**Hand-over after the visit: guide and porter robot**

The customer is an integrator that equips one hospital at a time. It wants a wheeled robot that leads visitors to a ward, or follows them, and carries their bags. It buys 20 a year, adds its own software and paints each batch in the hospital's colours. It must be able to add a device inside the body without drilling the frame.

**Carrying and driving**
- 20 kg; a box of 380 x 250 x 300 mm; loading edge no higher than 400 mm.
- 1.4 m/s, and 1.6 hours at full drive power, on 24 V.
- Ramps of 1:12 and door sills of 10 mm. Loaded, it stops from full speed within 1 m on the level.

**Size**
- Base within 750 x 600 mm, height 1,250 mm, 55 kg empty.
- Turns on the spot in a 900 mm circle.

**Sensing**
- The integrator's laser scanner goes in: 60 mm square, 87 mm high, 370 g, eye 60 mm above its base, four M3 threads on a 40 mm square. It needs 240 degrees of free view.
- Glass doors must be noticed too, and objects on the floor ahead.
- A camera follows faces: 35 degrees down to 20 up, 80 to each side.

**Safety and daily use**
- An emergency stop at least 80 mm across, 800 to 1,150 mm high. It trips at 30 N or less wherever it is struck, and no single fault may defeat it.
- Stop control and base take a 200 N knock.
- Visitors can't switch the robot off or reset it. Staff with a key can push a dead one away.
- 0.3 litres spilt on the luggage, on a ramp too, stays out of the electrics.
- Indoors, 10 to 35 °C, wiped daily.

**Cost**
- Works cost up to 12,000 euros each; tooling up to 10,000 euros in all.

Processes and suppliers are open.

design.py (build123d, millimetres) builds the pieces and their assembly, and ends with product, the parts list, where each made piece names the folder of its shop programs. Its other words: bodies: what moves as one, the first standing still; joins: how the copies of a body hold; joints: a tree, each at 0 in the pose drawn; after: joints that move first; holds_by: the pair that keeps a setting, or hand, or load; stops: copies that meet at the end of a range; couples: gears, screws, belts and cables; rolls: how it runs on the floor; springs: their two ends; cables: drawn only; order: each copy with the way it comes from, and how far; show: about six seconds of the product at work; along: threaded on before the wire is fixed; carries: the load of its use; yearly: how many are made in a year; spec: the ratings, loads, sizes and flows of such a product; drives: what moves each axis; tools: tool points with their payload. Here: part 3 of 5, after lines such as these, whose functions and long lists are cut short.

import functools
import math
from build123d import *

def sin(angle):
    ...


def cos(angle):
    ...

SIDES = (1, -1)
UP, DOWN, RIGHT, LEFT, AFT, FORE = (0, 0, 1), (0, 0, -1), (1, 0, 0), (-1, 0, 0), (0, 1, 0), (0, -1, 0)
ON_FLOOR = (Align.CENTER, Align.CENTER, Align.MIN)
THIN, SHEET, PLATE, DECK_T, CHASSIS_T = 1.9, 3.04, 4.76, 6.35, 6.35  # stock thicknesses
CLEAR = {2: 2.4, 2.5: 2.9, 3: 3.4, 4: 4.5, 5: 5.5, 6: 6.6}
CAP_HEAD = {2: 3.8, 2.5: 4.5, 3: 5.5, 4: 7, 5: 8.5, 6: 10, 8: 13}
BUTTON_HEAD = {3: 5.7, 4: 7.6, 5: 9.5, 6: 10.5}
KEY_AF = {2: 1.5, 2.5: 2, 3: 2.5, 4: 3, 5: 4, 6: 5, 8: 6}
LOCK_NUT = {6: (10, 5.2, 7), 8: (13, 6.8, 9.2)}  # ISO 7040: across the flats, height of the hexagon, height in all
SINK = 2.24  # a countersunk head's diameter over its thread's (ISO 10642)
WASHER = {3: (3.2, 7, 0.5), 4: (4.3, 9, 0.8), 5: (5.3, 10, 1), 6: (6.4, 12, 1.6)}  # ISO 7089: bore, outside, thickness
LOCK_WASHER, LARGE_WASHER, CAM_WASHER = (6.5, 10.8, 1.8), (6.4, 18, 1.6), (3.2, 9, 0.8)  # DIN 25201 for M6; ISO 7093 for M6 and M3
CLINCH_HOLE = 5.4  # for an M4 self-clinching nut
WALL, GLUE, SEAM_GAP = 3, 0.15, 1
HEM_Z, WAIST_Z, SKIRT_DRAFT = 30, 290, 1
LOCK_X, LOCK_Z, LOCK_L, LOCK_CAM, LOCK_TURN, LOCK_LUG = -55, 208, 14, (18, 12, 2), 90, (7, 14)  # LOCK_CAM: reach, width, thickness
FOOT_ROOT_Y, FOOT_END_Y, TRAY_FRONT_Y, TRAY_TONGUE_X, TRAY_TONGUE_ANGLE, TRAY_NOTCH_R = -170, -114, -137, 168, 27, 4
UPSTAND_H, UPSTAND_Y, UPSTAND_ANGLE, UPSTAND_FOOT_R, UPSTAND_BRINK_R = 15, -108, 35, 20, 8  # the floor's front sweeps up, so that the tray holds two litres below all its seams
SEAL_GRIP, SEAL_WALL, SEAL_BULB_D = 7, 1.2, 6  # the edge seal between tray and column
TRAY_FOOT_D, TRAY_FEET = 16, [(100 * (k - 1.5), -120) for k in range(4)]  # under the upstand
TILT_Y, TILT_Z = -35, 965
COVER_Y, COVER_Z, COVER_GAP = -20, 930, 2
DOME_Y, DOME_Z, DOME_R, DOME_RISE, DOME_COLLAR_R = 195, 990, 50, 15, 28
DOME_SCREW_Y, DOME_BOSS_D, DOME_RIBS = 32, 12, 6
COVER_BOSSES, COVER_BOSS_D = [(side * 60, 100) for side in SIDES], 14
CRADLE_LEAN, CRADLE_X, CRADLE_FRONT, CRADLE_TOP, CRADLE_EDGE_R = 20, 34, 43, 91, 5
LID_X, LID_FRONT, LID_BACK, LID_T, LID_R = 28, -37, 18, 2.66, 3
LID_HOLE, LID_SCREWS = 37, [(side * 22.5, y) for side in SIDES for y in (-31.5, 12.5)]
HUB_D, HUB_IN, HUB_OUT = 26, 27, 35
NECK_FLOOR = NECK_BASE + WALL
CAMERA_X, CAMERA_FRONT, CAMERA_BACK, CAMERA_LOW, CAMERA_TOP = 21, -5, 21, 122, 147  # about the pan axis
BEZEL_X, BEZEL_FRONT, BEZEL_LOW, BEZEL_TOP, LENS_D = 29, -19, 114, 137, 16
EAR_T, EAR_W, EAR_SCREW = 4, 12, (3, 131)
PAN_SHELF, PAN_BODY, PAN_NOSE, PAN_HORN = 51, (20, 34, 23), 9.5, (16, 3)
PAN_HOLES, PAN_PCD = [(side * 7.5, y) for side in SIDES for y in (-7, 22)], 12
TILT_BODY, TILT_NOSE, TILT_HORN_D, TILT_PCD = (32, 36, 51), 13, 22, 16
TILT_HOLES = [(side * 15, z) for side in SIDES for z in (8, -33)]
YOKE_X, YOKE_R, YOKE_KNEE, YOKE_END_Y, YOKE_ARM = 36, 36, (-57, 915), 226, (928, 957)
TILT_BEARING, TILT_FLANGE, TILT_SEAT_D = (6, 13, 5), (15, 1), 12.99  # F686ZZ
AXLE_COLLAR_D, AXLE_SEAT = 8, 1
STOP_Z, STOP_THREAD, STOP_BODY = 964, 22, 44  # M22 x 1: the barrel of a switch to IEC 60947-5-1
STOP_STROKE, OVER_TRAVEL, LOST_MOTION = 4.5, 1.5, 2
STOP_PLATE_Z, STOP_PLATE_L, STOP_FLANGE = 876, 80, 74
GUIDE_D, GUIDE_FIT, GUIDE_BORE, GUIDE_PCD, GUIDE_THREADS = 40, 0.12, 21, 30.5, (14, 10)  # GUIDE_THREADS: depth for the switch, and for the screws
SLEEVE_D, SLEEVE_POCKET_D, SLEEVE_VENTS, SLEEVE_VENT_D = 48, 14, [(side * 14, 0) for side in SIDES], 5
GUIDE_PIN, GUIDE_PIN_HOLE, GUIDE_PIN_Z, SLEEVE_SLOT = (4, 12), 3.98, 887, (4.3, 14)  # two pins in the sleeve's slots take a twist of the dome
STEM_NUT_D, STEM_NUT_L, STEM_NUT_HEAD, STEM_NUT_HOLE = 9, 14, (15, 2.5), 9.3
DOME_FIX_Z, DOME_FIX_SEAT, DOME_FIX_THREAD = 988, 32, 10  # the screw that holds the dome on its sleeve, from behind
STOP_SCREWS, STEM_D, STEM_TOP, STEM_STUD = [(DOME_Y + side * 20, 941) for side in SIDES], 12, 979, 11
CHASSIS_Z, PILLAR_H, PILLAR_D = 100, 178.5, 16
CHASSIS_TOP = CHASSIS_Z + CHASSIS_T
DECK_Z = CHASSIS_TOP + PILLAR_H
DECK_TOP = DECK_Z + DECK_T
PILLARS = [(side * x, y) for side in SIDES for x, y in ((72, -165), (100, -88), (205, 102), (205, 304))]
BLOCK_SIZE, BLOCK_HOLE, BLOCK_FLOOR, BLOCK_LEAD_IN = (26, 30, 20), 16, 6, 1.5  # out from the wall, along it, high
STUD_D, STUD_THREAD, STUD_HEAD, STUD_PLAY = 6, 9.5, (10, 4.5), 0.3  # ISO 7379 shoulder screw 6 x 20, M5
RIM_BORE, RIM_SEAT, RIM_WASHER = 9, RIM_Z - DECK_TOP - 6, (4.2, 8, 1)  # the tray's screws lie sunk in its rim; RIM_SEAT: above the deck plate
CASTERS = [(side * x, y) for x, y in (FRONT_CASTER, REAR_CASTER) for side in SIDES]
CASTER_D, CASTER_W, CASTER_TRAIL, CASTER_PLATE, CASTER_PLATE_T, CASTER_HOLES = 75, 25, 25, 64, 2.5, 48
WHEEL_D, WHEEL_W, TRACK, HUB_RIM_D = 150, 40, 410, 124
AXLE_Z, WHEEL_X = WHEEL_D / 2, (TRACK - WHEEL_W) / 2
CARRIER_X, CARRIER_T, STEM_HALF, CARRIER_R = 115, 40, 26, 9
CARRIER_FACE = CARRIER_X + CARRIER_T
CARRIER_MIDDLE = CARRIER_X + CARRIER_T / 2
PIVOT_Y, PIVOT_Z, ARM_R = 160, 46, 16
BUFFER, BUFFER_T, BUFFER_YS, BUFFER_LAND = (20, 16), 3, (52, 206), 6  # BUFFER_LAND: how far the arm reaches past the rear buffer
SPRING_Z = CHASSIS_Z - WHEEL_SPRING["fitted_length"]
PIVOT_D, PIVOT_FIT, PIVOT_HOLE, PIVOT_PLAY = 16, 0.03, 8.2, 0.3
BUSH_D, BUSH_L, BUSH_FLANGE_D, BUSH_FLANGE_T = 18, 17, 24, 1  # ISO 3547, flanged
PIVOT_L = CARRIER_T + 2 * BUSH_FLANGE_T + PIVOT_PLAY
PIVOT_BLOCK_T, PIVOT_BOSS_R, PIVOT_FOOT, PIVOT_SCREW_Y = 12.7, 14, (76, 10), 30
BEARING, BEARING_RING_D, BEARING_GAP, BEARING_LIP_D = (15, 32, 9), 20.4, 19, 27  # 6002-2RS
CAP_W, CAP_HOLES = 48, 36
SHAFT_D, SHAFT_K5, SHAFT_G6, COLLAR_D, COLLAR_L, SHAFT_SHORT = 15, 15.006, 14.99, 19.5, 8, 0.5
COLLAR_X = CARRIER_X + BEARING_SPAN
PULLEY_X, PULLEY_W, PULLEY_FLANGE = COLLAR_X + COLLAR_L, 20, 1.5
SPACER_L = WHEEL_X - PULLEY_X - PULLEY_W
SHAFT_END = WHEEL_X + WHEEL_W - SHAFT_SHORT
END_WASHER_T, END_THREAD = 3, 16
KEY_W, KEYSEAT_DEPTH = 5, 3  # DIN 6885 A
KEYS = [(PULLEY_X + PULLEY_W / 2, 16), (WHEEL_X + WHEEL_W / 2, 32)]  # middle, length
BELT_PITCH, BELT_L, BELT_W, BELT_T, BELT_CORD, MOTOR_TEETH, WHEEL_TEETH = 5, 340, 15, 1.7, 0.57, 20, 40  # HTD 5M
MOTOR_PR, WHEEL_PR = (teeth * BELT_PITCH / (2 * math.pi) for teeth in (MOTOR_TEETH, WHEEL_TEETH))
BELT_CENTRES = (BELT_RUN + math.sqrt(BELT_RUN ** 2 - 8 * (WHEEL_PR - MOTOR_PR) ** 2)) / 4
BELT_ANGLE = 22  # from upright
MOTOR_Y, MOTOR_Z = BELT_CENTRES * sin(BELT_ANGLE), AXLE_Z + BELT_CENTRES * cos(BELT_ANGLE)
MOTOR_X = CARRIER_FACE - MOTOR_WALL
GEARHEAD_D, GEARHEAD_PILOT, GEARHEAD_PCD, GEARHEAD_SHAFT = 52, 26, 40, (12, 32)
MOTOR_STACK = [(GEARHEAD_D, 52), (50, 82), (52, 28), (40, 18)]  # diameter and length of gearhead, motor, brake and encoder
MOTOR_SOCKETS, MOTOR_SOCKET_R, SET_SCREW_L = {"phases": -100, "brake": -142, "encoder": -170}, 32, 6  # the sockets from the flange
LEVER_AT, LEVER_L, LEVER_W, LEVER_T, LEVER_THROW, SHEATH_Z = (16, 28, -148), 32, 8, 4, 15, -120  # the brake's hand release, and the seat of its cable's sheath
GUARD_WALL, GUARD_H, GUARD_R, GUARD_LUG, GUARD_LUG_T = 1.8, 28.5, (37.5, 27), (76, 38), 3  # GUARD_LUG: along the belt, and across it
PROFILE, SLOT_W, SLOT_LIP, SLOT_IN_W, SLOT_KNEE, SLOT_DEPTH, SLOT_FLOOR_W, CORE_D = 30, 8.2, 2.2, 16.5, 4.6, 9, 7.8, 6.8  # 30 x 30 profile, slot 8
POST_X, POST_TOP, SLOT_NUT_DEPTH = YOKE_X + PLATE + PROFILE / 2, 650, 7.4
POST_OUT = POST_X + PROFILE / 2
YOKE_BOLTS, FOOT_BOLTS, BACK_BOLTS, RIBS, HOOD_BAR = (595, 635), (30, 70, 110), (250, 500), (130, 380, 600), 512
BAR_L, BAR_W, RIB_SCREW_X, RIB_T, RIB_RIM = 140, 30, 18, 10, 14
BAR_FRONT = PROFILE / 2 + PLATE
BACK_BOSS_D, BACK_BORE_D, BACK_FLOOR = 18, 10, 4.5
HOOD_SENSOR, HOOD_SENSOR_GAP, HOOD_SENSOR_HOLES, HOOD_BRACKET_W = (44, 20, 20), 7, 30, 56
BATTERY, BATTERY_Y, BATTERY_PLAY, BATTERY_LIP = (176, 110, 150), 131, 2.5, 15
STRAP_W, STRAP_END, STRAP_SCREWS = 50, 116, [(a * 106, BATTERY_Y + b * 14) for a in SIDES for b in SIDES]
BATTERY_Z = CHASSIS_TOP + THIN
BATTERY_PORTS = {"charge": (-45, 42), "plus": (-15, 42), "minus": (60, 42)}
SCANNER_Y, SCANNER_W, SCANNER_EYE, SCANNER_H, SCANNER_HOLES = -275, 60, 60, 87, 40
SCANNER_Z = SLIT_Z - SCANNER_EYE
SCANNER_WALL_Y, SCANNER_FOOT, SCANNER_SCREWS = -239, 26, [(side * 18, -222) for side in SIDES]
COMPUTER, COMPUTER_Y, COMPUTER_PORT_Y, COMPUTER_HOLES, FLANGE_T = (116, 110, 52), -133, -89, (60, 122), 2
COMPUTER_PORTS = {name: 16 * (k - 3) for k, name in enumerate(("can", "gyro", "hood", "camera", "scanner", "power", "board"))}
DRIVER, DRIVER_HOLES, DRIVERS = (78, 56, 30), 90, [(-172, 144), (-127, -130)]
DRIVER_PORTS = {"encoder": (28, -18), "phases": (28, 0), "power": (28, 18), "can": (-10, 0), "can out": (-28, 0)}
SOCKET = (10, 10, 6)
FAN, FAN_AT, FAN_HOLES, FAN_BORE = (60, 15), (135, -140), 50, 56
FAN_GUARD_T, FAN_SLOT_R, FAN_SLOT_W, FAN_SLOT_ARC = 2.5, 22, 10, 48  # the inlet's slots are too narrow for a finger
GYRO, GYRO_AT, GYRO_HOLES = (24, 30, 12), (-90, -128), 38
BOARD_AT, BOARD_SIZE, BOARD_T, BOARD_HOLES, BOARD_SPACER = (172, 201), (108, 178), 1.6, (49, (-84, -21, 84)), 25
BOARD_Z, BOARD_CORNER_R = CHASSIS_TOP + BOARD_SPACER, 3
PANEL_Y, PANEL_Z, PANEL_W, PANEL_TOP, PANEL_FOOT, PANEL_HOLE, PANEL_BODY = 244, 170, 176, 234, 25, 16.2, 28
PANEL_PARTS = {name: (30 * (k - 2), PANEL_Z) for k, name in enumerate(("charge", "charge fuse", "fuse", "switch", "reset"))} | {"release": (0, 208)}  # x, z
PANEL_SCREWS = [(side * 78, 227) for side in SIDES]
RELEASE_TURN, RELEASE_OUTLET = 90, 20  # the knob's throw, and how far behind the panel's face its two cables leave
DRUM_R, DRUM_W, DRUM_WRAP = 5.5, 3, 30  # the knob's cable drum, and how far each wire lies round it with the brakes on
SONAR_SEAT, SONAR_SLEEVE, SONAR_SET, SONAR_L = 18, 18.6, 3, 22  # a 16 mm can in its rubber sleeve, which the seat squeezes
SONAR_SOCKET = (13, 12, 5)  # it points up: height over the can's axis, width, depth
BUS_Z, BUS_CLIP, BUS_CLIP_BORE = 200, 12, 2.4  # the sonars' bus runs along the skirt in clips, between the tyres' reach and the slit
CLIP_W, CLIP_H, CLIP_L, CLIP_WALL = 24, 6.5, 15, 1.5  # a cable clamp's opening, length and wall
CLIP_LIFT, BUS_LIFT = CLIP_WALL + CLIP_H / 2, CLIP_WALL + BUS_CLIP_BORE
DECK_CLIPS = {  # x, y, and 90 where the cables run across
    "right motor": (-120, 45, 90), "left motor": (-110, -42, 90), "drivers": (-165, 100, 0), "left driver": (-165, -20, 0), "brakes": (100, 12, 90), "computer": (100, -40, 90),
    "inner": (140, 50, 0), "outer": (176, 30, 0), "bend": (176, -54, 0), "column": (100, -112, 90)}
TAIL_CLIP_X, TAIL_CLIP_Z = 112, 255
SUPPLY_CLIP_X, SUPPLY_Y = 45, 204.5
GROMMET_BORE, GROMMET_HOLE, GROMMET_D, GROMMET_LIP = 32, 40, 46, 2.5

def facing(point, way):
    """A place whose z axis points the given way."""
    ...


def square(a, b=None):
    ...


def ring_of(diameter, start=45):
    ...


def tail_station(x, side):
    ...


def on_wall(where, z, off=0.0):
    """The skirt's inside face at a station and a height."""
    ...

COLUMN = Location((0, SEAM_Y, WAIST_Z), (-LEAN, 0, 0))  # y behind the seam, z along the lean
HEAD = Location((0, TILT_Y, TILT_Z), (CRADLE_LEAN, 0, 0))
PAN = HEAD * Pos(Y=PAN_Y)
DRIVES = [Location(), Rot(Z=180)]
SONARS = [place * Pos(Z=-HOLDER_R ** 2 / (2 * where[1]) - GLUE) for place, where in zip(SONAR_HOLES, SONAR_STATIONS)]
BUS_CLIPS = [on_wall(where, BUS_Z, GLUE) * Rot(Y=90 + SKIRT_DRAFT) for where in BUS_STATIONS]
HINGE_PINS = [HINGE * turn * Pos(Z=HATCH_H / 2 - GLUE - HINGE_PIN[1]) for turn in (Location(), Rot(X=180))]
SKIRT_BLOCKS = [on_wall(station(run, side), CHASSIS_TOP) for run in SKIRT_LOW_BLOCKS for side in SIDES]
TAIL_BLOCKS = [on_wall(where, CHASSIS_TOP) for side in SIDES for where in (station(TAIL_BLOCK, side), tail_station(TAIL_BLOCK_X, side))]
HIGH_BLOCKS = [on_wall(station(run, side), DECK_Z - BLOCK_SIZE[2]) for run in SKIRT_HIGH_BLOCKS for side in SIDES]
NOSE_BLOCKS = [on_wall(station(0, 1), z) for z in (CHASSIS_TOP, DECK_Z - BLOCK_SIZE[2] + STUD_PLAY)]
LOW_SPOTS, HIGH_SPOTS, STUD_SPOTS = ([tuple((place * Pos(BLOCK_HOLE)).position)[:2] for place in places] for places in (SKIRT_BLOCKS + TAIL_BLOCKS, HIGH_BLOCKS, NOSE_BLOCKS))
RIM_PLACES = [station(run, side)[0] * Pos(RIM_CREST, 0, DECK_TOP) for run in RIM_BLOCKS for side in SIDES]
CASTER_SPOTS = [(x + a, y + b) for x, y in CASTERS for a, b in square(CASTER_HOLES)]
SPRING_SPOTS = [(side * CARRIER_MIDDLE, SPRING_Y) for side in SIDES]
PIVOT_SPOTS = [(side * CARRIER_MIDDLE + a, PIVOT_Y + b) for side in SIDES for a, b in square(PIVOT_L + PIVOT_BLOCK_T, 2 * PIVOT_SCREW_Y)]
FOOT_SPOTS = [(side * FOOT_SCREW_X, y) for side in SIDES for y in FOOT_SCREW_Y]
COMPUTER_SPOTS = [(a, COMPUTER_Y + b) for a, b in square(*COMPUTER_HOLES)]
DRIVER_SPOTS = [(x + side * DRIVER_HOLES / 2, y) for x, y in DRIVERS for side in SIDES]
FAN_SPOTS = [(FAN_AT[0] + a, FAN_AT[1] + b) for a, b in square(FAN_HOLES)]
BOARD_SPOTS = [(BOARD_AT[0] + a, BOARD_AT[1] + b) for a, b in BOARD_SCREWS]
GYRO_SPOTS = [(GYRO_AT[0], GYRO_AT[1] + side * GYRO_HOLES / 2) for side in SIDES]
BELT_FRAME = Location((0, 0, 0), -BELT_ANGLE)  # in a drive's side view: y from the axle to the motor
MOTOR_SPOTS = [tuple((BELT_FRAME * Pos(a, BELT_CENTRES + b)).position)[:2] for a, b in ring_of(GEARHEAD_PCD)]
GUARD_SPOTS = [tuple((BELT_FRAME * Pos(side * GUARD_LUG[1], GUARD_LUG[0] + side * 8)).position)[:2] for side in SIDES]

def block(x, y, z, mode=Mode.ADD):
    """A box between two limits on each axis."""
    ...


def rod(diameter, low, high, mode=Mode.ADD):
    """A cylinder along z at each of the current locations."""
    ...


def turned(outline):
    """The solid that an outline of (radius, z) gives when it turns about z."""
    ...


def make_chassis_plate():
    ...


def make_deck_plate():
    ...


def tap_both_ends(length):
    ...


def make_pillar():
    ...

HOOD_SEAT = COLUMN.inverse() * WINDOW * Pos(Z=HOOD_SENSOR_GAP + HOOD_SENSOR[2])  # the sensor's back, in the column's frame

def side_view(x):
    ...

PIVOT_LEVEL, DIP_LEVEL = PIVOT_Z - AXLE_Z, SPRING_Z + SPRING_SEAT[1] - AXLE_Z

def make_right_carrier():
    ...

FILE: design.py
@functools.cache
def make_pivot_block():
    """Hangs under the chassis plate, one to each side of a carrier; in side view, about the pivot."""
    top, (length, foot) = CHASSIS_Z - PIVOT_Z, PIVOT_FOOT
    with BuildPart() as piece:
        with BuildSketch() as outline:
            Circle(PIVOT_BOSS_R)
            Rectangle(2 * PIVOT_BOSS_R, top, align=(Align.CENTER, Align.MIN))
            with Locations((0, top)):
                Rectangle(length, foot, align=(Align.CENTER, Align.MAX))
            fillet(outline.vertices().filter_by(lambda v: abs(v.Y - top + foot) < 0.01 and abs(v.X) < length / 2 - 1), 8)
            fillet(outline.vertices().filter_by(lambda v: abs(v.X) > length / 2 - 1), 2)
            Circle(PIVOT_HOLE / 2, mode=Mode.SUBTRACT)
        extrude(amount=PIVOT_BLOCK_T)
        with Locations([facing((side * PIVOT_SCREW_Y, top, PIVOT_BLOCK_T / 2), FORE) for side in SIDES]):
            rod(CLEAR[6], 0, foot, Mode.SUBTRACT)
    return piece.part


@functools.cache
def make_bearing_cap():
    with BuildPart() as cap:
        with BuildSketch():
            RectangleRounded(CAP_W, CAP_W, (CAP_W - CAP_HOLES) / 2)
            Circle(BEARING_LIP_D / 2, mode=Mode.SUBTRACT)
            with Locations(square(CAP_HOLES)):
                Circle(CLEAR[4] / 2, mode=Mode.SUBTRACT)
        extrude(amount=SHEET)
    return cap.part


SPACERS = {  # outside, bore, length
    "outer": (BEARING[1] - 0.2, BEARING_LIP_D, BEARING_GAP), "inner": (COLLAR_D, SHAFT_D + 0.2, BEARING_GAP),
    "wheel": (COLLAR_D + 2.5, SHAFT_D + 0.2, SPACER_L), "end": (COLLAR_D, CLEAR[6], END_WASHER_T), "pivot": (PIVOT_D - PIVOT_FIT, PIVOT_HOLE, PIVOT_L)}


def spacer(outside, bore, length):
    with BuildPart(mode=Mode.PRIVATE) as ring:
        rod(outside, 0, length)
        chamfer(ring.edges().filter_by(GeomType.CIRCLE), 0.3)
        rod(bore, 0, length, Mode.SUBTRACT)
    return ring.part


@functools.cache
def make_outer_spacer():
    return spacer(*SPACERS["outer"])


@functools.cache
def make_inner_spacer():
    return spacer(*SPACERS["inner"])


@functools.cache
def make_wheel_spacer():
    return spacer(*SPACERS["wheel"])


@functools.cache
def make_end_washer():
    return spacer(*SPACERS["end"])


@functools.cache
def make_pivot_sleeve():
    """The pivot's bolt clamps it between the two blocks; the bushes turn on it."""
    return spacer(*SPACERS["pivot"])


SHAFT_START = CARRIER_X + SHAFT_SHORT
SHAFT_L = SHAFT_END - SHAFT_START
SHAFT_COLLAR = (COLLAR_X - SHAFT_START, PULLEY_X - SHAFT_START)


@functools.cache
def make_wheel_shaft():
    """Bearing seats k5 behind the collar; pulley and wheel on keys before it. Both ends are short of their stacks, so that the end screws clamp."""
    with BuildPart() as shaft:
        rod(SHAFT_K5, 0, SHAFT_COLLAR[0])
        rod(COLLAR_D, *SHAFT_COLLAR)
        rod(SHAFT_G6, SHAFT_COLLAR[1], SHAFT_L)
        rims = shaft.edges().filter_by(GeomType.CIRCLE).group_by(Axis.Z)
        chamfer(rims[0] + rims[-1], 0.8)
        tap_both_ends(SHAFT_L)
        with BuildSketch(Plane((0, SHAFT_D / 2 - KEYSEAT_DEPTH, 0), UP, AFT)):
            for middle, length in KEYS:
                with Locations((middle - SHAFT_START, 0)):
                    SlotOverall(length, KEY_W)
        extrude(amount=KEYSEAT_DEPTH, mode=Mode.SUBTRACT)
    return shaft.part


def round_two_wheels(large, small):
    """The outline of a band round the wheel's and the motor's pulley."""
    lean = math.degrees(math.asin((large - small) / BELT_CENTRES))
    a, b = (large * cos(lean), large * sin(lean)), (small * cos(lean), BELT_CENTRES + small * sin(lean))
    with BuildSketch(mode=Mode.PRIVATE) as outline:
        with BuildLine():
            Line(a, b)
            mirror(about=Plane.YZ)
            ThreePointArc(a, (0, -large), (-a[0], a[1]))
            ThreePointArc(b, (0, BELT_CENTRES + small), (-b[0], b[1]))
        make_face()
    return outline.sketch.moved(BELT_FRAME)


@functools.cache
def make_belt_guard():
    with BuildPart() as guard:
        extrude(round_two_wheels(*[radius + GUARD_WALL for radius in GUARD_R]), GUARD_H, dir=UP)
        with BuildSketch():
            for spot in GUARD_SPOTS:
                SlotCenterPoint((Vector(spot) + (BELT_FRAME * Pos(Y=GUARD_LUG[0])).position) / 2, spot, 11)
        extrude(amount=GUARD_LUG_T)
        extrude(round_two_wheels(*GUARD_R), GUARD_H - GUARD_WALL, dir=UP, mode=Mode.SUBTRACT)
        rod(SPACERS["wheel"][0] + 2, 0, GUARD_H, Mode.SUBTRACT)
        with Locations(GUARD_SPOTS):
            rod(CLEAR[4], 0, GUARD_LUG_T, Mode.SUBTRACT)
    return guard.part


def tube(outside, bore, length):
    with BuildPart(mode=Mode.PRIVATE) as piece:
        rod(outside, 0, length)
        rod(bore, 0, length, Mode.SUBTRACT)
    return piece.part


@functools.cache
def make_buffer():
    """A rubber pad under the chassis plate, where the carrier's arm lands."""
    with BuildPart() as pad:
        with BuildSketch():
            RectangleRounded(*BUFFER, 3)
        extrude(amount=BUFFER_T)
    return pad.part


def screw(size, length, head, socket_top, key):
    with BuildPart(mode=Mode.PRIVATE) as piece:
        add(turned([(0, -length), (0.38 * size, -length), (size / 2, 0.12 * size - length), *head, (0, socket_top)]))
        with BuildSketch(Plane.XY.offset(socket_top)):
            RegularPolygon(key / 2, 6, major_radius=False)
        extrude(amount=-0.4 * size, mode=Mode.SUBTRACT)
    return piece.part


@functools.cache
def make_cap_screw(size, length):
    rim = CAP_HEAD[size] / 2
    return screw(size, length, [(size / 2, 0), (rim, 0), (rim, 0.9 * size), (rim - 0.1 * size, size)], size, KEY_AF[size])


@functools.cache
def make_button_screw(size, length):
    rim = BUTTON_HEAD[size] / 2
    return screw(size, length, [(size / 2, 0), (rim, 0), (rim, 0.08 * size), (0.9 * rim, 0.22 * size), (0.45 * rim, 0.55 * size)], 0.55 * size, 0.6 * size)


@functools.cache
def make_sunk_screw(size, length):
    rim = SINK * size / 2
    return screw(size, length, [(size / 2, size / 2 - rim), (rim, 0)], 0, 0.6 * size)


@functools.cache
def make_set_screw():
    return screw(4, SET_SCREW_L, [(2, 0)], 0, 2)


def nut(size, flats, height):
    with BuildPart(mode=Mode.PRIVATE) as piece:
        with BuildSketch():
            RegularPolygon(flats / 2, 6, major_radius=False)
            Circle(size / 2, mode=Mode.SUBTRACT)
        extrude(amount=height)
    return piece.part


@functools.cache
def make_lock_nut(size):
    flats, hexagon, height = LOCK_NUT[size]
    with BuildPart() as piece:
        add(nut(size, flats, hexagon))
        add(turned([(size / 2, hexagon), (0.47 * flats, hexagon), (0.4 * flats, height), (size / 2, height)]))
    return piece.part


@functools.cache
def make_nose_stud():
    """Its shoulder stands on z = 0."""
    rim, top = STUD_HEAD[0] / 2, BLOCK_SIZE[2] + STUD_HEAD[1]
    return screw(5, STUD_THREAD, [(2.5, 0), (STUD_D / 2, 0), (STUD_D / 2, BLOCK_SIZE[2]), (rim, BLOCK_SIZE[2]), (rim, top - 0.5), (rim - 0.5, top)], top, 3)


@functools.cache
def make_panel_nut():
    return nut(16, 19, 3)


@functools.cache
def make_washer(bore, outside, thickness):
    return tube(outside, bore, thickness)


@functools.cache
def make_insert(size, length):
    return turned([(size / 2, 0), (size / 2 + 0.5, 0), (size / 2 + 0.5, -length), (size / 2, -length)])


@functools.cache
def make_clinch_nut():
    return turned([(2, -0.9), (CLINCH_HOLE / 2, -0.9), (CLINCH_HOLE / 2, 0), (3.95, 0), (3.95, 2), (2, 2)])


@functools.cache
def make_slot_nut(size):
    """z = 0 is the profile's face; it slides along y."""
    half = [(SLOT_W / 2 - 0.2, -0.6), (SLOT_W / 2 - 0.2, -SLOT_LIP), (SLOT_IN_W / 2 - 0.4, -SLOT_LIP), (SLOT_IN_W / 2 - 0.4, -SLOT_KNEE), (4.8, -SLOT_NUT_DEPTH)]
    with BuildPart() as piece:
        with BuildSketch(Plane.XZ):
            Polygon(*half, *[(-x, z) for x, z in reversed(half)], align=None)
        extrude(amount=10, both=True)
        rod(size, -SLOT_DEPTH, 0, Mode.SUBTRACT)
    return piece.part


@functools.cache
def make_board_spacer():
    return tube(6, 3.2, BOARD_SPACER)


@functools.cache
def make_cable_clamp():
    """z = 0 is its adhesive face; the cables run along y."""
    with BuildPart() as clamp:
        Box(CLIP_W + 2 * CLIP_WALL, CLIP_L, 2 * CLIP_LIFT, align=ON_FLOOR)
        fillet(clamp.edges().filter_by(Axis.Y).group_by(Axis.Z)[-1], CLIP_WALL)
        with Locations((0, 0, CLIP_LIFT)):
            Box(CLIP_W, CLIP_L, CLIP_H, mode=Mode.SUBTRACT)
    return clamp.part


@functools.cache
def make_bus_clip():
    """z = 0 is its adhesive face; the cable runs along y."""
    with BuildPart() as clip:
        Box(BUS_CLIP, BUS_CLIP, CLIP_WALL, align=ON_FLOOR)
        with Locations(facing((0, 0, BUS_LIFT), AFT)):
            Cylinder(BUS_LIFT - CLIP_WALL / 2, BUS_CLIP / 2)
            Cylinder(BUS_CLIP_BORE / 2, BUS_CLIP, mode=Mode.SUBTRACT)
    return clip.part


@functools.cache
def make_tray_seal():
    """A channel over the tray's edge, which lies along the x axis, and a bulb that the column squeezes; drawn as it is sold."""
    with BuildPart() as seal:
        with BuildSketch(Plane.YZ):
            with Locations((-SEAL_WALL, 0)):
                RectangleRounded(SEAL_GRIP + SEAL_WALL, WALL + 2 * SEAL_WALL, 1, align=(Align.MIN, Align.CENTER))
            Rectangle(SEAL_GRIP, WALL, align=(Align.MIN, Align.CENTER), mode=Mode.SUBTRACT)
            with Locations((-(SEAL_WALL + SEAL_BULB_D) / 2, 0)):
                Circle(SEAL_BULB_D / 2)
        extrude(amount=TRAY_TONGUE_X - SEAM_GAP, both=True)
    return seal.part


@functools.cache
def make_tray_foot():
    """z = 0 is its adhesive face."""
    return turned([(0, 0), (TRAY_FOOT_D / 2, 0), (0.42 * TRAY_FOOT_D, -UPSTAND_H), (0, -UPSTAND_H)])

@functools.cache
def make_grommet():
    bore, neck, rim, top = GROMMET_BORE / 2, GROMMET_HOLE / 2, GROMMET_D / 2, DECK_T + GROMMET_LIP
    return turned([(bore, 1 - GROMMET_LIP), (bore + 1, -GROMMET_LIP), (neck, -GROMMET_LIP), (rim, 0), (neck, 0), (neck, DECK_T), (rim, DECK_T), (rim - 1, top), (bore + 1, top), (bore, top - 1)])


@functools.cache
def make_pivot_bush():
    """z = 0 under its flange; drawn with the oversize that it is sold with."""
    with BuildPart() as bush:
        rod(BUSH_D + 0.08, BUSH_FLANGE_T - BUSH_L, 0)
        rod(BUSH_FLANGE_D, 0, BUSH_FLANGE_T)
        rod(PIVOT_D + 0.05, -BUSH_L, BUSH_FLANGE_T, Mode.SUBTRACT)
    return bush.part


@functools.cache
def make_wheel_bearing_inner():
    return tube(BEARING_RING_D, BEARING[0], BEARING[2])


@functools.cache
def make_wheel_bearing_outer():
    bore, rim, width = BEARING_RING_D / 2 + 0.05, BEARING[1] / 2, BEARING[2]
    race = rim - 2.7
    return turned([(bore, 0.3), (race, 0.3), (race, 0), (rim, 0), (rim, width), (race, width), (race, width - 0.3), (bore, width - 0.3)])


@functools.cache
def make_tilt_bearing_inner():
    return tube(8.2, TILT_BEARING[0], TILT_BEARING[2])


@functools.cache
def make_tilt_bearing_outer():
    rim, width, flange = TILT_BEARING[1] / 2, TILT_BEARING[2], TILT_FLANGE[0] / 2
    return turned([(4.15, 0.3), (5.5, 0), (rim, 0), (rim, width - TILT_FLANGE[1]), (flange, width - TILT_FLANGE[1]), (flange, width), (5.5, width), (4.15, width - 0.3)])


def parallel_key(length):
    with BuildPart(mode=Mode.PRIVATE) as key:
        with BuildSketch(Plane((0, SHAFT_D / 2 - KEYSEAT_DEPTH, 0), UP, AFT)):
            SlotOverall(length, KEY_W)
        extrude(amount=KEY_W)
    return key.part


@functools.cache
def make_pulley_key():
    return parallel_key(KEYS[0][1])


@functools.cache
def make_wheel_key():
    return parallel_key(KEYS[1][1])


def keyed_bore(diameter, key, depth, length):
    rod(diameter, 0, length, Mode.SUBTRACT)
    block((-key / 2 - 0.01, key / 2 + 0.01), (0, diameter / 2 + depth), (0, length), Mode.SUBTRACT)


def toothed_pulley(teeth, pitch_r):
    tip = pitch_r - BELT_CORD
    with BuildPart(mode=Mode.PRIVATE) as pulley:
        with BuildSketch():
            Circle(tip)
            with PolarLocations(tip - 0.55, teeth, 180 / teeth):
                Circle(1.6, mode=Mode.SUBTRACT)
        extrude(amount=PULLEY_W)
    return pulley.part


@functools.cache
def make_wheel_pulley():
    """Without flanges, so that the slackened belt slides on and off."""
    with BuildPart() as pulley:
        add(toothed_pulley(WHEEL_TEETH, WHEEL_PR))
        keyed_bore(SHAFT_D, KEY_W, 2.3, PULLEY_W)
    return pulley.part


@functools.cache
def make_motor_pulley():
    with BuildPart() as pulley:
        add(toothed_pulley(MOTOR_TEETH, MOTOR_PR))
        with Locations((0, 0, 0), (0, 0, PULLEY_W - PULLEY_FLANGE)):
            rod(2 * MOTOR_PR + 4, 0, PULLEY_FLANGE)
        keyed_bore(GEARHEAD_SHAFT[0], 4, 1.8, PULLEY_W)
        with Locations(facing((0, 0, PULLEY_W / 2), AFT)):
            rod(4, 0, MOTOR_PR, Mode.SUBTRACT)
    return pulley.part


@functools.cache
def make_belt():
    tips = [radius - BELT_CORD for radius in (WHEEL_PR, MOTOR_PR)]
    with BuildPart() as belt:
        extrude(round_two_wheels(*[tip + BELT_T for tip in tips]), BELT_W, dir=UP)
        extrude(round_two_wheels(*tips), BELT_W, dir=UP, mode=Mode.SUBTRACT)
    return belt.part


@functools.cache
def make_drive_wheel():
    with BuildPart() as wheel:
        rod(WHEEL_D, 0, WHEEL_W)
        fillet(wheel.edges().filter_by(GeomType.CIRCLE), 6)
        for low in (0, WHEEL_W - 14):
            with Locations((0, 0, low)):
                add(tube(HUB_RIM_D - 12, 36, 14), mode=Mode.SUBTRACT)
        with PolarLocations(37, 5):
            rod(24, 0, WHEEL_W, Mode.SUBTRACT)
        keyed_bore(SHAFT_D, KEY_W, 2.3, WHEEL_W)
    return wheel.part


LEVER = Plane(LEVER_AT, UP, LEFT)


@functools.cache
def make_gearmotor():
    """Planetary head, brushless motor, brake and encoder in line, behind the flange at z = 0; its sockets point up."""
    with BuildPart() as motor:
        rod(GEARHEAD_PILOT, 0, 3)
        front = 0
        for diameter, length in MOTOR_STACK:
            rod(diameter, front - length, front)
            front -= length
        for z in MOTOR_SOCKETS.values():
            block((-6, 6), (0, MOTOR_SOCKET_R), (z - 6, z + 6))
        with Locations(ring_of(GEARHEAD_PCD, 45 - BELT_ANGLE)):
            rod(5, -11, 0, Mode.SUBTRACT)
        rod(GEARHEAD_SHAFT[0] + 0.1, -15, 3, Mode.SUBTRACT)
        x, y, z = LEVER_AT
        block((x - LEVER_T - 1, x + LEVER_T + 1), (0, y + LEVER_W), (z - LEVER_W, SHEATH_Z))
        block((x - LEVER_T - 1, x + LEVER_T + 1), (0, y + LEVER_L + 5), (SHEATH_Z - LEVER_T, SHEATH_Z))
        with BuildSketch(LEVER):
            for turn in (0, LEVER_THROW):
                SlotCenterPoint(Vector(0, LEVER_L / 2).rotate(Axis.Z, -turn), (0, 0), LEVER_W + 0.04)
            Circle(LEVER_T / 2, mode=Mode.SUBTRACT)
        extrude(amount=LEVER_T / 2 + 0.1, both=True, mode=Mode.SUBTRACT)
        with Locations((x, y + LEVER_L)):
            rod(2, SHEATH_Z - LEVER_T, SHEATH_Z, Mode.SUBTRACT)
    return motor.part


@functools.cache
def make_brake_lever():
    """Pulled toward the gearhead, it lifts the brake's armature; the brake's springs bring it back."""
    with BuildPart() as lever:
        with BuildSketch(LEVER):
            SlotCenterPoint((0, LEVER_L / 2), (0, 0), LEVER_W)
            Circle(LEVER_T / 2 + 0.04, mode=Mode.SUBTRACT)
        extrude(amount=LEVER_T / 2, both=True)
    return lever.part


@functools.cache
def make_gearmotor_shaft():
    diameter, length = GEARHEAD_SHAFT
    with BuildPart() as shaft:
        rod(diameter - 0.01, -15, length)
        block((-2, 2), (0, diameter / 2 + 1.5), (length - 22, length - 2))
    return shaft.part


CASTER_AXLE = (0, CASTER_TRAIL, CASTER_D / 2 - CHASSIS_Z)


@functools.cache
def make_caster_plate():
    with BuildPart() as plate:
        with BuildSketch():
            RectangleRounded(CASTER_PLATE, CASTER_PLATE, 7)
            with Locations(square(CASTER_HOLES)):
                Circle(CLEAR[6] / 2, mode=Mode.SUBTRACT)
        extrude(amount=-CASTER_PLATE_T)
        rod(44, -10, 0)
        rod(12, -16, 0)
        rod(18, -18, -16)
    return plate.part


@functools.cache
def make_caster_fork():
    _, y, z = CASTER_AXLE
    inside = CASTER_W / 2 + 1
    with BuildPart() as fork:
        with BuildSketch(Plane.YZ) as leg:
            Polygon((-18, -12), (18, -12), (y + 11, z), (y + 6, z - 10), (y - 8, z - 8), align=None)
            fillet(leg.vertices().filter_by(lambda v: v.Y < z + 1), 7)
        extrude(amount=inside + 2.5, both=True)
        block((-inside, inside), (-40, 60), (-CHASSIS_Z, -15), Mode.SUBTRACT)
        rod(48, -15.95, -10.05)
        rod(12.1, -16, -10, Mode.SUBTRACT)
        with Locations(facing(CASTER_AXLE, RIGHT)):
            rod(8, -inside, inside)
            for side in SIDES:
                rod(13, *sorted((side * (CASTER_W / 2 + 0.1), side * (inside + 6))))
    return fork.part


@functools.cache
def make_caster_wheel():
    with BuildPart() as wheel:
        rod(CASTER_D, -CASTER_W / 2, CASTER_W / 2)
        fillet(wheel.edges().filter_by(GeomType.CIRCLE), 6)
        for low in (-CASTER_W / 2, CASTER_W / 2 - 4):
            with Locations((0, 0, low)):
                add(tube(CASTER_D - 20, 22, 4), mode=Mode.SUBTRACT)
        rod(8.08, -CASTER_W, CASTER_W, Mode.SUBTRACT)
    return wheel.part


def sockets(spots, z):
    with Locations([(x, y, z) for x, y in spots]):
        Box(*SOCKET, align=ON_FLOOR)


@functools.cache
def make_battery():
    with BuildPart() as battery:
        Box(*BATTERY, align=ON_FLOOR)
        fillet(battery.edges().filter_by(Axis.Z), 6)
        sockets(BATTERY_PORTS.values(), BATTERY[2])
    return battery.part


@functools.cache
def make_computer():
    width, length, height = COMPUTER
    with BuildPart() as computer:
        Box(*COMPUTER, align=ON_FLOOR)
        Box(COMPUTER_HOLES[0] + 12, COMPUTER_HOLES[1] + 12, FLANGE_T, align=ON_FLOOR)
        with Locations((0, -12, height)), GridLocations(9, 0, 12, 1):
            Box(5, length - 24, 20, mode=Mode.SUBTRACT)
        sockets([(x, COMPUTER_PORT_Y - COMPUTER_Y) for x in COMPUTER_PORTS.values()], height)
        with Locations(square(*COMPUTER_HOLES)):
            rod(CLEAR[4], 0, FLANGE_T, Mode.SUBTRACT)
    return computer.part


@functools.cache
def make_motor_driver():
    with BuildPart() as driver:
        Box(*DRIVER, align=ON_FLOOR)
        fillet(driver.edges().filter_by(Axis.Z), 3)
        Box(DRIVER_HOLES + 12, DRIVER[1] - 10, FLANGE_T, align=ON_FLOOR)
        sockets(DRIVER_PORTS.values(), DRIVER[2])
        with GridLocations(DRIVER_HOLES, 0, 2, 1):
            rod(CLEAR[4], 0, FLANGE_T, Mode.SUBTRACT)
    return driver.part


@functools.cache
def make_fan():
    """Draws air in through the chassis plate; it leaves by the slit."""
    with BuildPart() as fan:
        with BuildSketch():
            RectangleRounded(FAN[0], FAN[0], 4)
            Circle(FAN_BORE / 2, mode=Mode.SUBTRACT)
            Circle(12)
            with PolarLocations(20, 7):
                Rectangle(18, 6, rotation=15)
            with Locations(square(FAN_HOLES)):
                Circle(CLEAR[4] / 2, mode=Mode.SUBTRACT)
        extrude(amount=FAN[1])
    return fan.part


@functools.cache
def make_fan_guard():
    with BuildPart() as guard:
        with BuildSketch():
            RectangleRounded(FAN[0], FAN[0], 4)
            for k, radius in enumerate((FAN_BORE / 2, 22, 20, 14, 12, 6)):
                Circle(radius, mode=Mode.ADD if k % 2 else Mode.SUBTRACT)
            for turn in (0, 90):
                Rectangle(FAN[0], 2, rotation=turn)
            with Locations(square(FAN_HOLES)):
                Circle(CLEAR[4] / 2, mode=Mode.SUBTRACT)
        extrude(amount=FAN_GUARD_T)
    return guard.part


@functools.cache
def make_gyro():
    """Hangs under its flange at z = 0."""
    with BuildPart() as gyro:
        Box(*GYRO, align=(Align.CENTER, Align.CENTER, Align.MAX))
        Box(GYRO[0], GYRO_HOLES + 8, FLANGE_T, align=(Align.CENTER, Align.CENTER, Align.MAX))
        with GridLocations(0, GYRO_HOLES, 1, 2):
            rod(CLEAR[3], -FLANGE_T, 0, Mode.SUBTRACT)
    return gyro.part


@functools.cache
def make_laser_scanner():
    with BuildPart() as scanner:
        Box(SCANNER_W, SCANNER_W, 42, align=ON_FLOOR)
        fillet(scanner.edges().filter_by(Axis.Z), 8)
        add(turned([(0, 42), (27, 42), (27, SCANNER_EYE - 10), (22, SCANNER_EYE + 12), (25, SCANNER_EYE + 12), (25, SCANNER_H), (0, SCANNER_H)]))
        block((-6, 6), (0, SCANNER_W / 2 + 6), (8, 20))
        with Locations(square(SCANNER_HOLES)):
            rod(3, 0, 7, Mode.SUBTRACT)
    return scanner.part


@functools.cache
def make_sonar():
    """The can in its sleeve, and behind it the two bus sockets, which point along x."""
    sleeve, (height, width, depth) = SONAR_SLEEVE / 2, SONAR_SOCKET
    with BuildPart() as sonar:
        add(turned([(0, -SONAR_SET - 0.5), (6.5, -SONAR_SET - 0.5), (7, -SONAR_SET), (sleeve, -SONAR_SET), (sleeve, -15), (8, -15), (8, depth - SONAR_L), (0, depth - SONAR_L)]))
        block((0, height), (-width / 2, width / 2), (-SONAR_L, depth - SONAR_L))
    return sonar.part


@functools.cache
def make_hood_sensor():
    """Its back is z = 0; it looks along -z."""
    with BuildPart() as sensor:
        Box(*HOOD_SENSOR, align=(Align.CENTER, Align.CENTER, Align.MAX))
        fillet(sensor.edges().filter_by(Axis.Z), 4)
        with GridLocations(22, 0, 2, 1):
            rod(12, -HOOD_SENSOR[2], 1 - HOOD_SENSOR[2], Mode.SUBTRACT)
        with GridLocations(HOOD_SENSOR_HOLES, 0, 2, 1):
            rod(3, -6, 0, Mode.SUBTRACT)
    return sensor.part


@functools.cache
def make_camera():
    ear_y, ear_z = EAR_SCREW
    with BuildPart() as camera:
        block((-CAMERA_X, CAMERA_X), (CAMERA_FRONT - 2, CAMERA_BACK), (CAMERA_LOW, CAMERA_TOP))
        fillet(camera.edges(), 3)
        bezel = block((-BEZEL_X, BEZEL_X), (BEZEL_FRONT, CAMERA_FRONT), (BEZEL_LOW, BEZEL_TOP), Mode.PRIVATE)
        add(bezel.fillet(3, bezel.edges()))
        with Locations(facing((0, BEZEL_FRONT, (BEZEL_LOW + BEZEL_TOP) / 2), FORE)):
            rod(LENS_D, 0, 5)
            rod(LENS_D - 4, 3, 5, Mode.SUBTRACT)
        with Locations([facing((side * CAMERA_X, ear_y, ear_z), (side, 0, 0)) for side in SIDES]):
            rod(3, -7, 0, Mode.SUBTRACT)
    return camera.part


@functools.cache
def make_pan_servo():
    """Stands on z = 0, with its output along z."""
    width, length, height = PAN_BODY
    with BuildPart() as servo:
        block((-width / 2, width / 2), (-PAN_NOSE, length - PAN_NOSE), (0, height))
        rod(6.1, height - 6, height, Mode.SUBTRACT)
        with Locations(PAN_HOLES):
            rod(2.5, 0, 7, Mode.SUBTRACT)
    return servo.part


@functools.cache
def make_pan_horn():
    with BuildPart() as horn:
        rod(PAN_HORN[0], 0.2, PAN_HORN[1])
        rod(6, -6, 0.2)
        with Locations(ring_of(PAN_PCD)):
            rod(2, 0, PAN_HORN[1], Mode.SUBTRACT)
    return horn.part


@functools.cache
def make_tilt_servo():
    """Its face is x = 0, with the output on the x axis."""
    depth, width, height = TILT_BODY
    with BuildPart() as servo:
        block((0, depth), (-width / 2, width / 2), (TILT_NOSE - height, TILT_NOSE))
        fillet(servo.edges().filter_by(Axis.X), 2)
        with Locations(facing((0, 0, 0), RIGHT)):
            rod(8.1, 0, 8, Mode.SUBTRACT)
        with Locations([facing((0, y, z), RIGHT) for y, z in TILT_HOLES]):
            rod(2.5, 0, 7, Mode.SUBTRACT)
    return servo.part


TILT_HORN_T = YOKE_X + PLATE - HUB_OUT


@functools.cache
def make_tilt_horn():
    """z = 0 bears on the cradle's hub."""
    with BuildPart() as horn:
        rod(TILT_HORN_D, 0, TILT_HORN_T - 0.3)
        rod(8, 0, TILT_HORN_T + 8)
        with Locations(ring_of(TILT_PCD)):
            rod(2.5, 0, TILT_HORN_T, Mode.SUBTRACT)
    return horn.part


STEM_HEEL, STEM_KEY = -16, (3, 15)


@functools.cache
def make_stop_switch():
    """Bezel on z = 0, an M22 barrel, and the two contacts below. The stem is keyed in it, and its heel meets both ends of the chamber."""
    stem, heel, barrel_r, floor = STEM_D / 2 + 0.1, STEM_D / 2 + 2.2, STOP_THREAD / 2, STEM_HEEL - STOP_STROKE
    with BuildPart() as switch:
        add(turned([(stem, 8), (14, 8), (15, 7), (15, 0), (barrel_r, 0), (barrel_r, -12), (barrel_r - 1, -12), (barrel_r - 1, -STOP_BODY), (0, -STOP_BODY),
                    (0, floor), (heel, floor), (heel, STEM_HEEL + 3), (stem, STEM_HEEL + 3)]))
        Box(*[size + 0.2 for size in STEM_KEY], -2 * STEM_HEEL, mode=Mode.SUBTRACT)
    return switch.part


@functools.cache
def make_stop_stem():
    with BuildPart() as stem:
        rod(STEM_D, STEM_HEEL, STEM_TOP - STOP_Z)
        rod(STEM_D + 4, STEM_HEEL, STEM_HEEL + 3)
        rod(6, 0, STEM_TOP + STEM_STUD - STOP_Z)
        Box(*STEM_KEY, -STEM_HEEL, align=(Align.CENTER, Align.CENTER, Align.MAX))
    return stem.part


@functools.cache
def make_stem_nut():
    """Its barrel clamps the spring's washer on the stem; its head keeps the spring's preload, and pulls the switch out."""
    barrel_r, rim, top = STEM_NUT_D / 2, STEM_NUT_HEAD[0] / 2, STEM_NUT_L + STEM_NUT_HEAD[1]
    with BuildPart() as piece:
        add(turned([(0, STEM_STUD), (3, STEM_STUD), (3, 0), (barrel_r, 0), (barrel_r, STEM_NUT_L), (rim, STEM_NUT_L), (rim, top - 1), (rim - 1, top), (0, top)]))
        with BuildSketch(Plane.XY.offset(top)):
            RegularPolygon(KEY_AF[5] / 2, 6, major_radius=False)
        extrude(amount=-3, mode=Mode.SUBTRACT)
    return piece.part


@functools.cache
def make_dowel(diameter, length):
    with BuildPart() as pin:
        rod(diameter, 0, length)
        chamfer(pin.edges().filter_by(GeomType.CIRCLE), 0.1 * diameter)
    return pin.part


LOCK_FACE, LOCK_SQUARE = -LOCK_L - 0.05, 5.5


@functools.cache
def make_lock_housing():
    """A bezel on z = 0 and an M16 barrel behind it; the cylinder's tooth runs in the quarter recess of its end."""
    with BuildPart() as housing:
        add(turned([(5.05, 2), (9.5, 2), (10.5, 1), (10.5, 0), (8, 0), (8, -LOCK_L), (4.05, -LOCK_L), (4.05, 0), (5.05, 0)]))
        with BuildSketch(Plane.XY.offset(-LOCK_L)):
            Circle(6.5)
            with Locations((-1.02, 1.02)):
                Rectangle(8, 8, align=(Align.MIN, Align.MAX), mode=Mode.INTERSECT)
        extrude(amount=2, mode=Mode.SUBTRACT)
    return housing.part


@functools.cache
def make_lock_cylinder():
    """The key turns it; its square end takes the cam."""
    with BuildPart() as cylinder:
        rod(10, 0.05, 2)
        rod(8, LOCK_FACE, 2)
        with Locations((0, 0, LOCK_FACE)):
            Box(LOCK_SQUARE, LOCK_SQUARE, LOCK_CAM[2] - 0.2, align=(Align.CENTER, Align.CENTER, Align.MAX))
        block((0, 6), (-1, 1), (LOCK_FACE + 0.2, LOCK_FACE + 2))
        rod(3, LOCK_FACE - LOCK_CAM[2], LOCK_FACE + 7, Mode.SUBTRACT)
        Box(1.2, 6, 10, mode=Mode.SUBTRACT)
    return cylinder.part


@functools.cache
def make_lock_cam():
    reach, width, thickness = LOCK_CAM
    with BuildPart() as cam:
        with BuildSketch(Plane.XY.offset(LOCK_FACE)):
            with Locations(((reach - width / 2) / 2, 0)):
                RectangleRounded(reach + width / 2, width, 3)
            Rectangle(LOCK_SQUARE + 0.05, LOCK_SQUARE + 0.05, mode=Mode.SUBTRACT)
        extrude(amount=-thickness)
    return cam.part


def panel_part():
    """A bezel on z = 0 and an M16 barrel behind it."""
    return turned([(0, 2), (9.5, 2), (10.5, 1), (10.5, 0), (8, 0), (8, -10), (7.5, -10), (7.5, -PANEL_BODY), (0, -PANEL_BODY)])


@functools.cache
def make_main_switch():
    with BuildPart() as switch:
        add(panel_part())
        rod(15, 2, 5)
        Box(4, 17, 14, align=ON_FLOOR)
    return switch.part


@functools.cache
def make_fuse_holder():
    with BuildPart() as holder:
        add(panel_part())
        rod(14, 2, 12)
        with Locations((0, 0, 12)):
            Box(1.5, 14, 4, mode=Mode.SUBTRACT)
    return holder.part


@functools.cache
def make_charge_socket():
    """Female: its three contacts lie deep in the insulator."""
    with BuildPart() as socket:
        add(panel_part())
        rod(16, 2, 8)
        with PolarLocations(3, 3):
            rod(2, -3, 8, Mode.SUBTRACT)
        block((-8, -6.5), (-1, 1), (2, 8), Mode.SUBTRACT)
    return socket.part


@functools.cache
def make_release_housing():
    """The knob's pin runs in the quarter slot of its face; the cables' drum, its detent and its switch lie in the barrel."""
    with BuildPart() as housing:
        add(panel_part())
        rod(6.1, -RELEASE_OUTLET - 3, 2, Mode.SUBTRACT)
        rod(2 * DRUM_R + 2, -RELEASE_OUTLET - DRUM_W / 2 - 0.1, -RELEASE_OUTLET + DRUM_W / 2 + 0.1, Mode.SUBTRACT)
        with BuildSketch():
            SlotArc(Edge.make_circle(6.5, end_angle=RELEASE_TURN), 2.04)
        extrude(amount=2, mode=Mode.SUBTRACT)
    return housing.part


@functools.cache
def make_release_knob():
    with BuildPart() as knob:
        rod(6, -RELEASE_OUTLET - 3, 2.1)
        rod(2 * DRUM_R, -RELEASE_OUTLET - DRUM_W / 2, -RELEASE_OUTLET + DRUM_W / 2)
        rod(18, 2.1, 6)
        with BuildSketch(Plane.XY.offset(6)):
            SlotOverall(32, 6)
        extrude(amount=12)
        with Locations((6.5, 0)):
            rod(2, 0.2, 2.1)
    return knob.part


@functools.cache
def make_reset_button():
    with BuildPart() as button:
        add(panel_part())
        rod(13, 2, 5)
    return button.part


# ================================================================ where every copy stands; a screw's place has its z toward the head
OVER = Rot(X=180)


def standing(spots, z):
    return [Pos(x, y, z) for x, y in spots]


def hanging(spots, z):
    return [Pos(x, y, z) * OVER for x, y in spots]


def in_drives(*xs, spots=((0, 0),), turn=Location()):
    return [drive * side_view(x) * Pos(spot) * turn for drive in DRIVES for x in xs for spot in spots]


def on_column(xs, behind, alongs, way):
    return [COLUMN * Plane((side * x, behind, along), RIGHT, way).location for along in alongs for x in xs for side in (SIDES if x else (1,))]


def beside_posts(x, alongs, sense=1):
    return [COLUMN * Plane((side * x, 0, along), (0, side * sense, 0), (side * sense, 0, 0)).location for side in SIDES for along in alongs]


MOTOR_SPOT = [(MOTOR_Y, MOTOR_Z - AXLE_Z)]
RIGHT_HUB, LEFT_HUB = (HEAD * Rot(Y=side * 90) for side in SIDES)
YOKE_OUT, LID_SEAT, COVER_SEAT = YOKE_X + PLATE, CRADLE_TOP - LID_T, COVER_Z - COVER_GAP / 2
TILT_BEARING_END = YOKE_OUT + TILT_FLANGE[1]
DOME_SPOTS = [(0, DOME_Y + side * DOME_SCREW_Y) for side in SIDES]
BARS = [*RIBS, HOOD_BAR]
PANEL = {name: facing((x, PANEL_Y, z), AFT) for name, (x, z) in PANEL_PARTS.items()}
PIVOTS = [side_view(side * CARRIER_MIDDLE) * Pos(PIVOT_Y, PIVOT_LEVEL) for side in SIDES]

AT = {
    "Carrier": in_drives(CARRIER_X),
    "Pivot bush": [pivot * turn * Pos(Z=CARRIER_T / 2) for pivot in PIVOTS for turn in (Location(), OVER)],
    "Pivot sleeve": [pivot * Pos(Z=-PIVOT_L / 2) for pivot in PIVOTS],
    "Pivot block": [pivot * Pos(Z=z) for pivot in PIVOTS for z in (PIVOT_L / 2, -PIVOT_L / 2 - PIVOT_BLOCK_T)],
    "Pivot bolt": [pivot * turn * Pos(Z=PIVOT_L / 2 + PIVOT_BLOCK_T) for pivot, turn in zip(PIVOTS, (Location(), OVER))],
    "Pivot nut": [pivot * turn * Pos(Z=PIVOT_L / 2 + PIVOT_BLOCK_T) for pivot, turn in zip(PIVOTS, (OVER, Location()))],
    "Pivot screw": hanging(PIVOT_SPOTS, CHASSIS_Z - PIVOT_FOOT[1]),
    "Wheel spring": standing(SPRING_SPOTS, SPRING_Z),
    "Spring peg": hanging(SPRING_SPOTS, CHASSIS_Z),
    "Wheel bearing": in_drives(CARRIER_X, COLLAR_X - BEARING[2]),
    "Bearing spacer": in_drives(CARRIER_X + BEARING[2]),
    "Bearing cap": in_drives(CARRIER_X - SHEET),
    "Cap screw": in_drives(CARRIER_X - SHEET, spots=square(CAP_HOLES), turn=OVER),
    "Wheel shaft": in_drives(SHAFT_START),
    "End washer": in_drives(CARRIER_X - END_WASHER_T, WHEEL_X + WHEEL_W),
    "Lock washer": in_drives(CARRIER_X - END_WASHER_T - LOCK_WASHER[2], WHEEL_X + WHEEL_W + END_WASHER_T),
    "Shaft screw": in_drives(CARRIER_X - END_WASHER_T - LOCK_WASHER[2], turn=OVER),
    "Wheel screw": in_drives(WHEEL_X + WHEEL_W + END_WASHER_T + LOCK_WASHER[2]),
    "Pulley key": in_drives(KEYS[0][0]),
    "Wheel key": in_drives(KEYS[1][0]),
    "Wheel pulley": in_drives(PULLEY_X),
    "Wheel spacer": in_drives(PULLEY_X + PULLEY_W),
    "Drive wheel": in_drives(WHEEL_X),
    "Gearmotor": in_drives(MOTOR_X, spots=MOTOR_SPOT),
    "Motor washer": in_drives(CARRIER_FACE, spots=MOTOR_SPOTS),
    "Motor screw": in_drives(CARRIER_FACE + WASHER[5][2], spots=MOTOR_SPOTS),
    "Motor pulley": in_drives(PULLEY_X, spots=MOTOR_SPOT),
    "Set screw": in_drives(PULLEY_X + PULLEY_W / 2, spots=MOTOR_SPOT, turn=facing((0, GEARHEAD_SHAFT[0] / 2 + 1.5 + SET_SCREW_L, 0), AFT)),
    "Belt": in_drives(PULLEY_X + (PULLEY_W - BELT_W) / 2),
    "Belt guard": in_drives(CARRIER_FACE),
    "Guard screw": in_drives(CARRIER_FACE + GUARD_LUG_T, spots=GUARD_SPOTS),
    "Buffer": hanging([(side * CARRIER_MIDDLE, y) for side in SIDES for y in BUFFER_YS], CHASSIS_Z),
    "Pillar": standing(PILLARS, CHASSIS_TOP),
    "Chassis screw": hanging(PILLARS, CHASSIS_Z),
    "Deck screw": standing(PILLARS, DECK_TOP),
    "Caster": standing(CASTERS, CHASSIS_Z),
    "Caster wheel": [Pos(x, y, CHASSIS_Z) * facing(CASTER_AXLE, RIGHT) for x, y in CASTERS],
    "Caster screw": hanging(CASTER_SPOTS, CHASSIS_Z - CASTER_PLATE_T),
    "Strap washer": standing(STRAP_SCREWS, BATTERY_Z + THIN),
    "Strap screw": standing(STRAP_SCREWS, BATTERY_Z + THIN + WASHER[5][2]),
    "Motor driver": standing(DRIVERS, CHASSIS_TOP),
    "Unit screw": standing(COMPUTER_SPOTS + DRIVER_SPOTS, CHASSIS_TOP + FLANGE_T),
    "Fan screw": standing(FAN_SPOTS, CHASSIS_TOP + FAN[1] + FAN_GUARD_T),
    "Board spacer": standing(BOARD_SPOTS, CHASSIS_TOP),
    "Board screw": standing(BOARD_SPOTS, BOARD_Z + BOARD_T),
    "Scanner screw": hanging([(a, SCANNER_Y + b) for a, b in square(SCANNER_HOLES)], SCANNER_Z - SHEET),
    "Bracket screw": standing(SCANNER_SCREWS, CHASSIS_TOP + SHEET) + standing(PANEL_SCREWS, CHASSIS_TOP + THIN),
    "Panel nut": [place * Pos(Z=-THIN) * OVER for place in PANEL.values()],
    "Gyro screw": hanging(GYRO_SPOTS, DECK_Z - FLANGE_T),
    "Deck clamp": [Pos(x, y, DECK_Z) * Rot(Z=turn) * OVER for x, y, turn in DECK_CLIPS.values()],
    "Chassis clamp": [Pos(side * SUPPLY_CLIP_X, SUPPLY_Y, CHASSIS_TOP) * Rot(Z=90) for side in SIDES],
    "Tail clamp": [on_wall(tail_station(TAIL_CLIP_X, side), TAIL_CLIP_Z, GLUE) * Rot(Y=90 + SKIRT_DRAFT) for side in SIDES],
    "Column clamp": on_column([0], -PROFILE / 2, BARS, AFT),
    "Column post": [COLUMN * Pos(side * POST_X) for side in SIDES],
    "Cross bar": on_column([0], -PROFILE / 2, BARS, FORE),
    "Bar nut": on_column([POST_X], -PROFILE / 2, BARS, FORE),
    "Bar screw": on_column([POST_X], -BAR_FRONT, BARS, FORE),
    "Foot nut": beside_posts(POST_OUT, FOOT_BOLTS),
    "Foot bolt": beside_posts(POST_OUT + SHEET, FOOT_BOLTS),
    "Foot screw": standing(FOOT_SPOTS, DECK_TOP + SHEET),
    "Back nut": on_column([POST_X], PROFILE / 2, BACK_BOLTS, AFT),
    "Back washer": on_column([POST_X], PROFILE / 2 + BACK_FLOOR, BACK_BOLTS, AFT),
    "Back screw": on_column([POST_X], PROFILE / 2 + BACK_FLOOR + WASHER[4][2], BACK_BOLTS, AFT),
    "Yoke washer": beside_posts(POST_OUT, YOKE_BOLTS),
    "Yoke bolt": beside_posts(POST_OUT + LARGE_WASHER[2], YOKE_BOLTS),
    "Yoke nut": beside_posts(YOKE_X, YOKE_BOLTS, -1),
    "Hood nut": on_column([RIB_SCREW_X], -BAR_FRONT - THIN, [HOOD_BAR], FORE),
    "Hood screw": on_column([RIB_SCREW_X], -PROFILE / 2, [HOOD_BAR], AFT),
    "Hood sensor screw": [COLUMN * HOOD_SEAT * Pos(side * HOOD_SENSOR_HOLES / 2, 0, THIN) for side in SIDES],
    "Rib insert": on_column([RIB_SCREW_X], -BAR_FRONT, RIBS, AFT),
    "Rib screw": on_column([RIB_SCREW_X], -PROFILE / 2, RIBS, AFT),
    "Tilt servo screw": [facing((YOKE_X, TILT_Y + y, TILT_Z + z), LEFT) for y, z in TILT_HOLES],
    "Horn screw": [RIGHT_HUB * place for place in hanging(ring_of(TILT_PCD), HUB_IN)],
    "Axle insert": [LEFT_HUB * Pos(Z=HUB_OUT - AXLE_SEAT)],
    "Axle screw": [LEFT_HUB * Pos(Z=TILT_BEARING_END + WASHER[3][2])],
    "Pan servo screw": [PAN * place for place in hanging(PAN_HOLES, PAN_SHELF - WALL)],
    "Lid insert": [HEAD * place for place in standing(LID_SCREWS, LID_SEAT)],
    "Lid screw": [HEAD * place for place in standing(LID_SCREWS, CRADLE_TOP)],

    "Neck screw": [PAN * place for place in standing(ring_of(PAN_PCD), NECK_FLOOR)],
    "Camera screw": [PAN * facing((side * (CAMERA_X + EAR_T), *EAR_SCREW), (side, 0, 0)) for side in SIDES],
    "Stop plate nut": [facing((side * (YOKE_X - SHEET), y, z), (-side, 0, 0)) for side in SIDES for y, z in STOP_SCREWS] + hanging(DOME_SPOTS, STOP_PLATE_Z - SHEET),
    "Guide screw": hanging([(x, DOME_Y + y) for x, y in ring_of(GUIDE_PCD)], STOP_PLATE_Z - SHEET),
    "Stop plate screw": [facing((side * YOKE_OUT, y, z), (side, 0, 0)) for side in SIDES for y, z in STOP_SCREWS],
    "Cover insert": hanging(COVER_BOSSES, COVER_SEAT),
    "Chin screw": hanging(COVER_BOSSES, COVER_SEAT - BACK_FLOOR),
    "Well screw": standing(DOME_SPOTS, STOP_PLATE_Z + WALL),
    "Guide pin": [facing((side * (SLEEVE_D / 2 - 0.5 - GUIDE_PIN[1]), DOME_Y, GUIDE_PIN_Z), (side, 0, 0)) for side in SIDES],
    "Dome screw": [facing((0, DOME_Y + DOME_FIX_SEAT, DOME_FIX_Z), AFT)],
    "Hinge pin": HINGE_PINS,
    "Bus clip": BUS_CLIPS,
    "Sonar": SONARS,
    "Skirt block": SKIRT_BLOCKS + TAIL_BLOCKS,
    "Waist block": HIGH_BLOCKS,
    "Nose block": NOSE_BLOCKS,
    "Nose stud": standing(STUD_SPOTS[:1], CHASSIS_TOP) + hanging(STUD_SPOTS[1:], DECK_Z),
    "Skirt insert": standing(HIGH_SPOTS, DECK_Z),
    "Hem screw": standing(LOW_SPOTS, CHASSIS_TOP + BLOCK_FLOOR),
    "Waist screw": standing(HIGH_SPOTS, DECK_TOP),
    "Rim block": RIM_PLACES,
    "Rim washer": [place * Pos(Z=RIM_SEAT) for place in RIM_PLACES],
    "Rim screw": [place * Pos(Z=RIM_SEAT + RIM_WASHER[2]) for place in RIM_PLACES],
    "Tray foot": standing(TRAY_FEET, DECK_TOP + UPSTAND_H),
}

if __name__ == "__main__":
    assembly = Compound(children=[
        Pos(Z=CHASSIS_Z) * make_chassis_plate(),  # Chassis plate-1
        Pos(Z=DECK_Z) * make_deck_plate(),  # Deck plate-1
        *[place * make_pillar() for place in AT["Pillar"]],  # Pillar
        *[place * make_cap_screw(6, 20) for place in AT["Chassis screw"]],  # Chassis screw
        *[place * make_sunk_screw(6, 20) for place in AT["Deck screw"]],  # Deck screw
        *[place * make_buffer() for place in AT["Buffer"]],  # Buffer
        AT["Carrier"][0] * make_right_carrier(),  # Right carrier-1
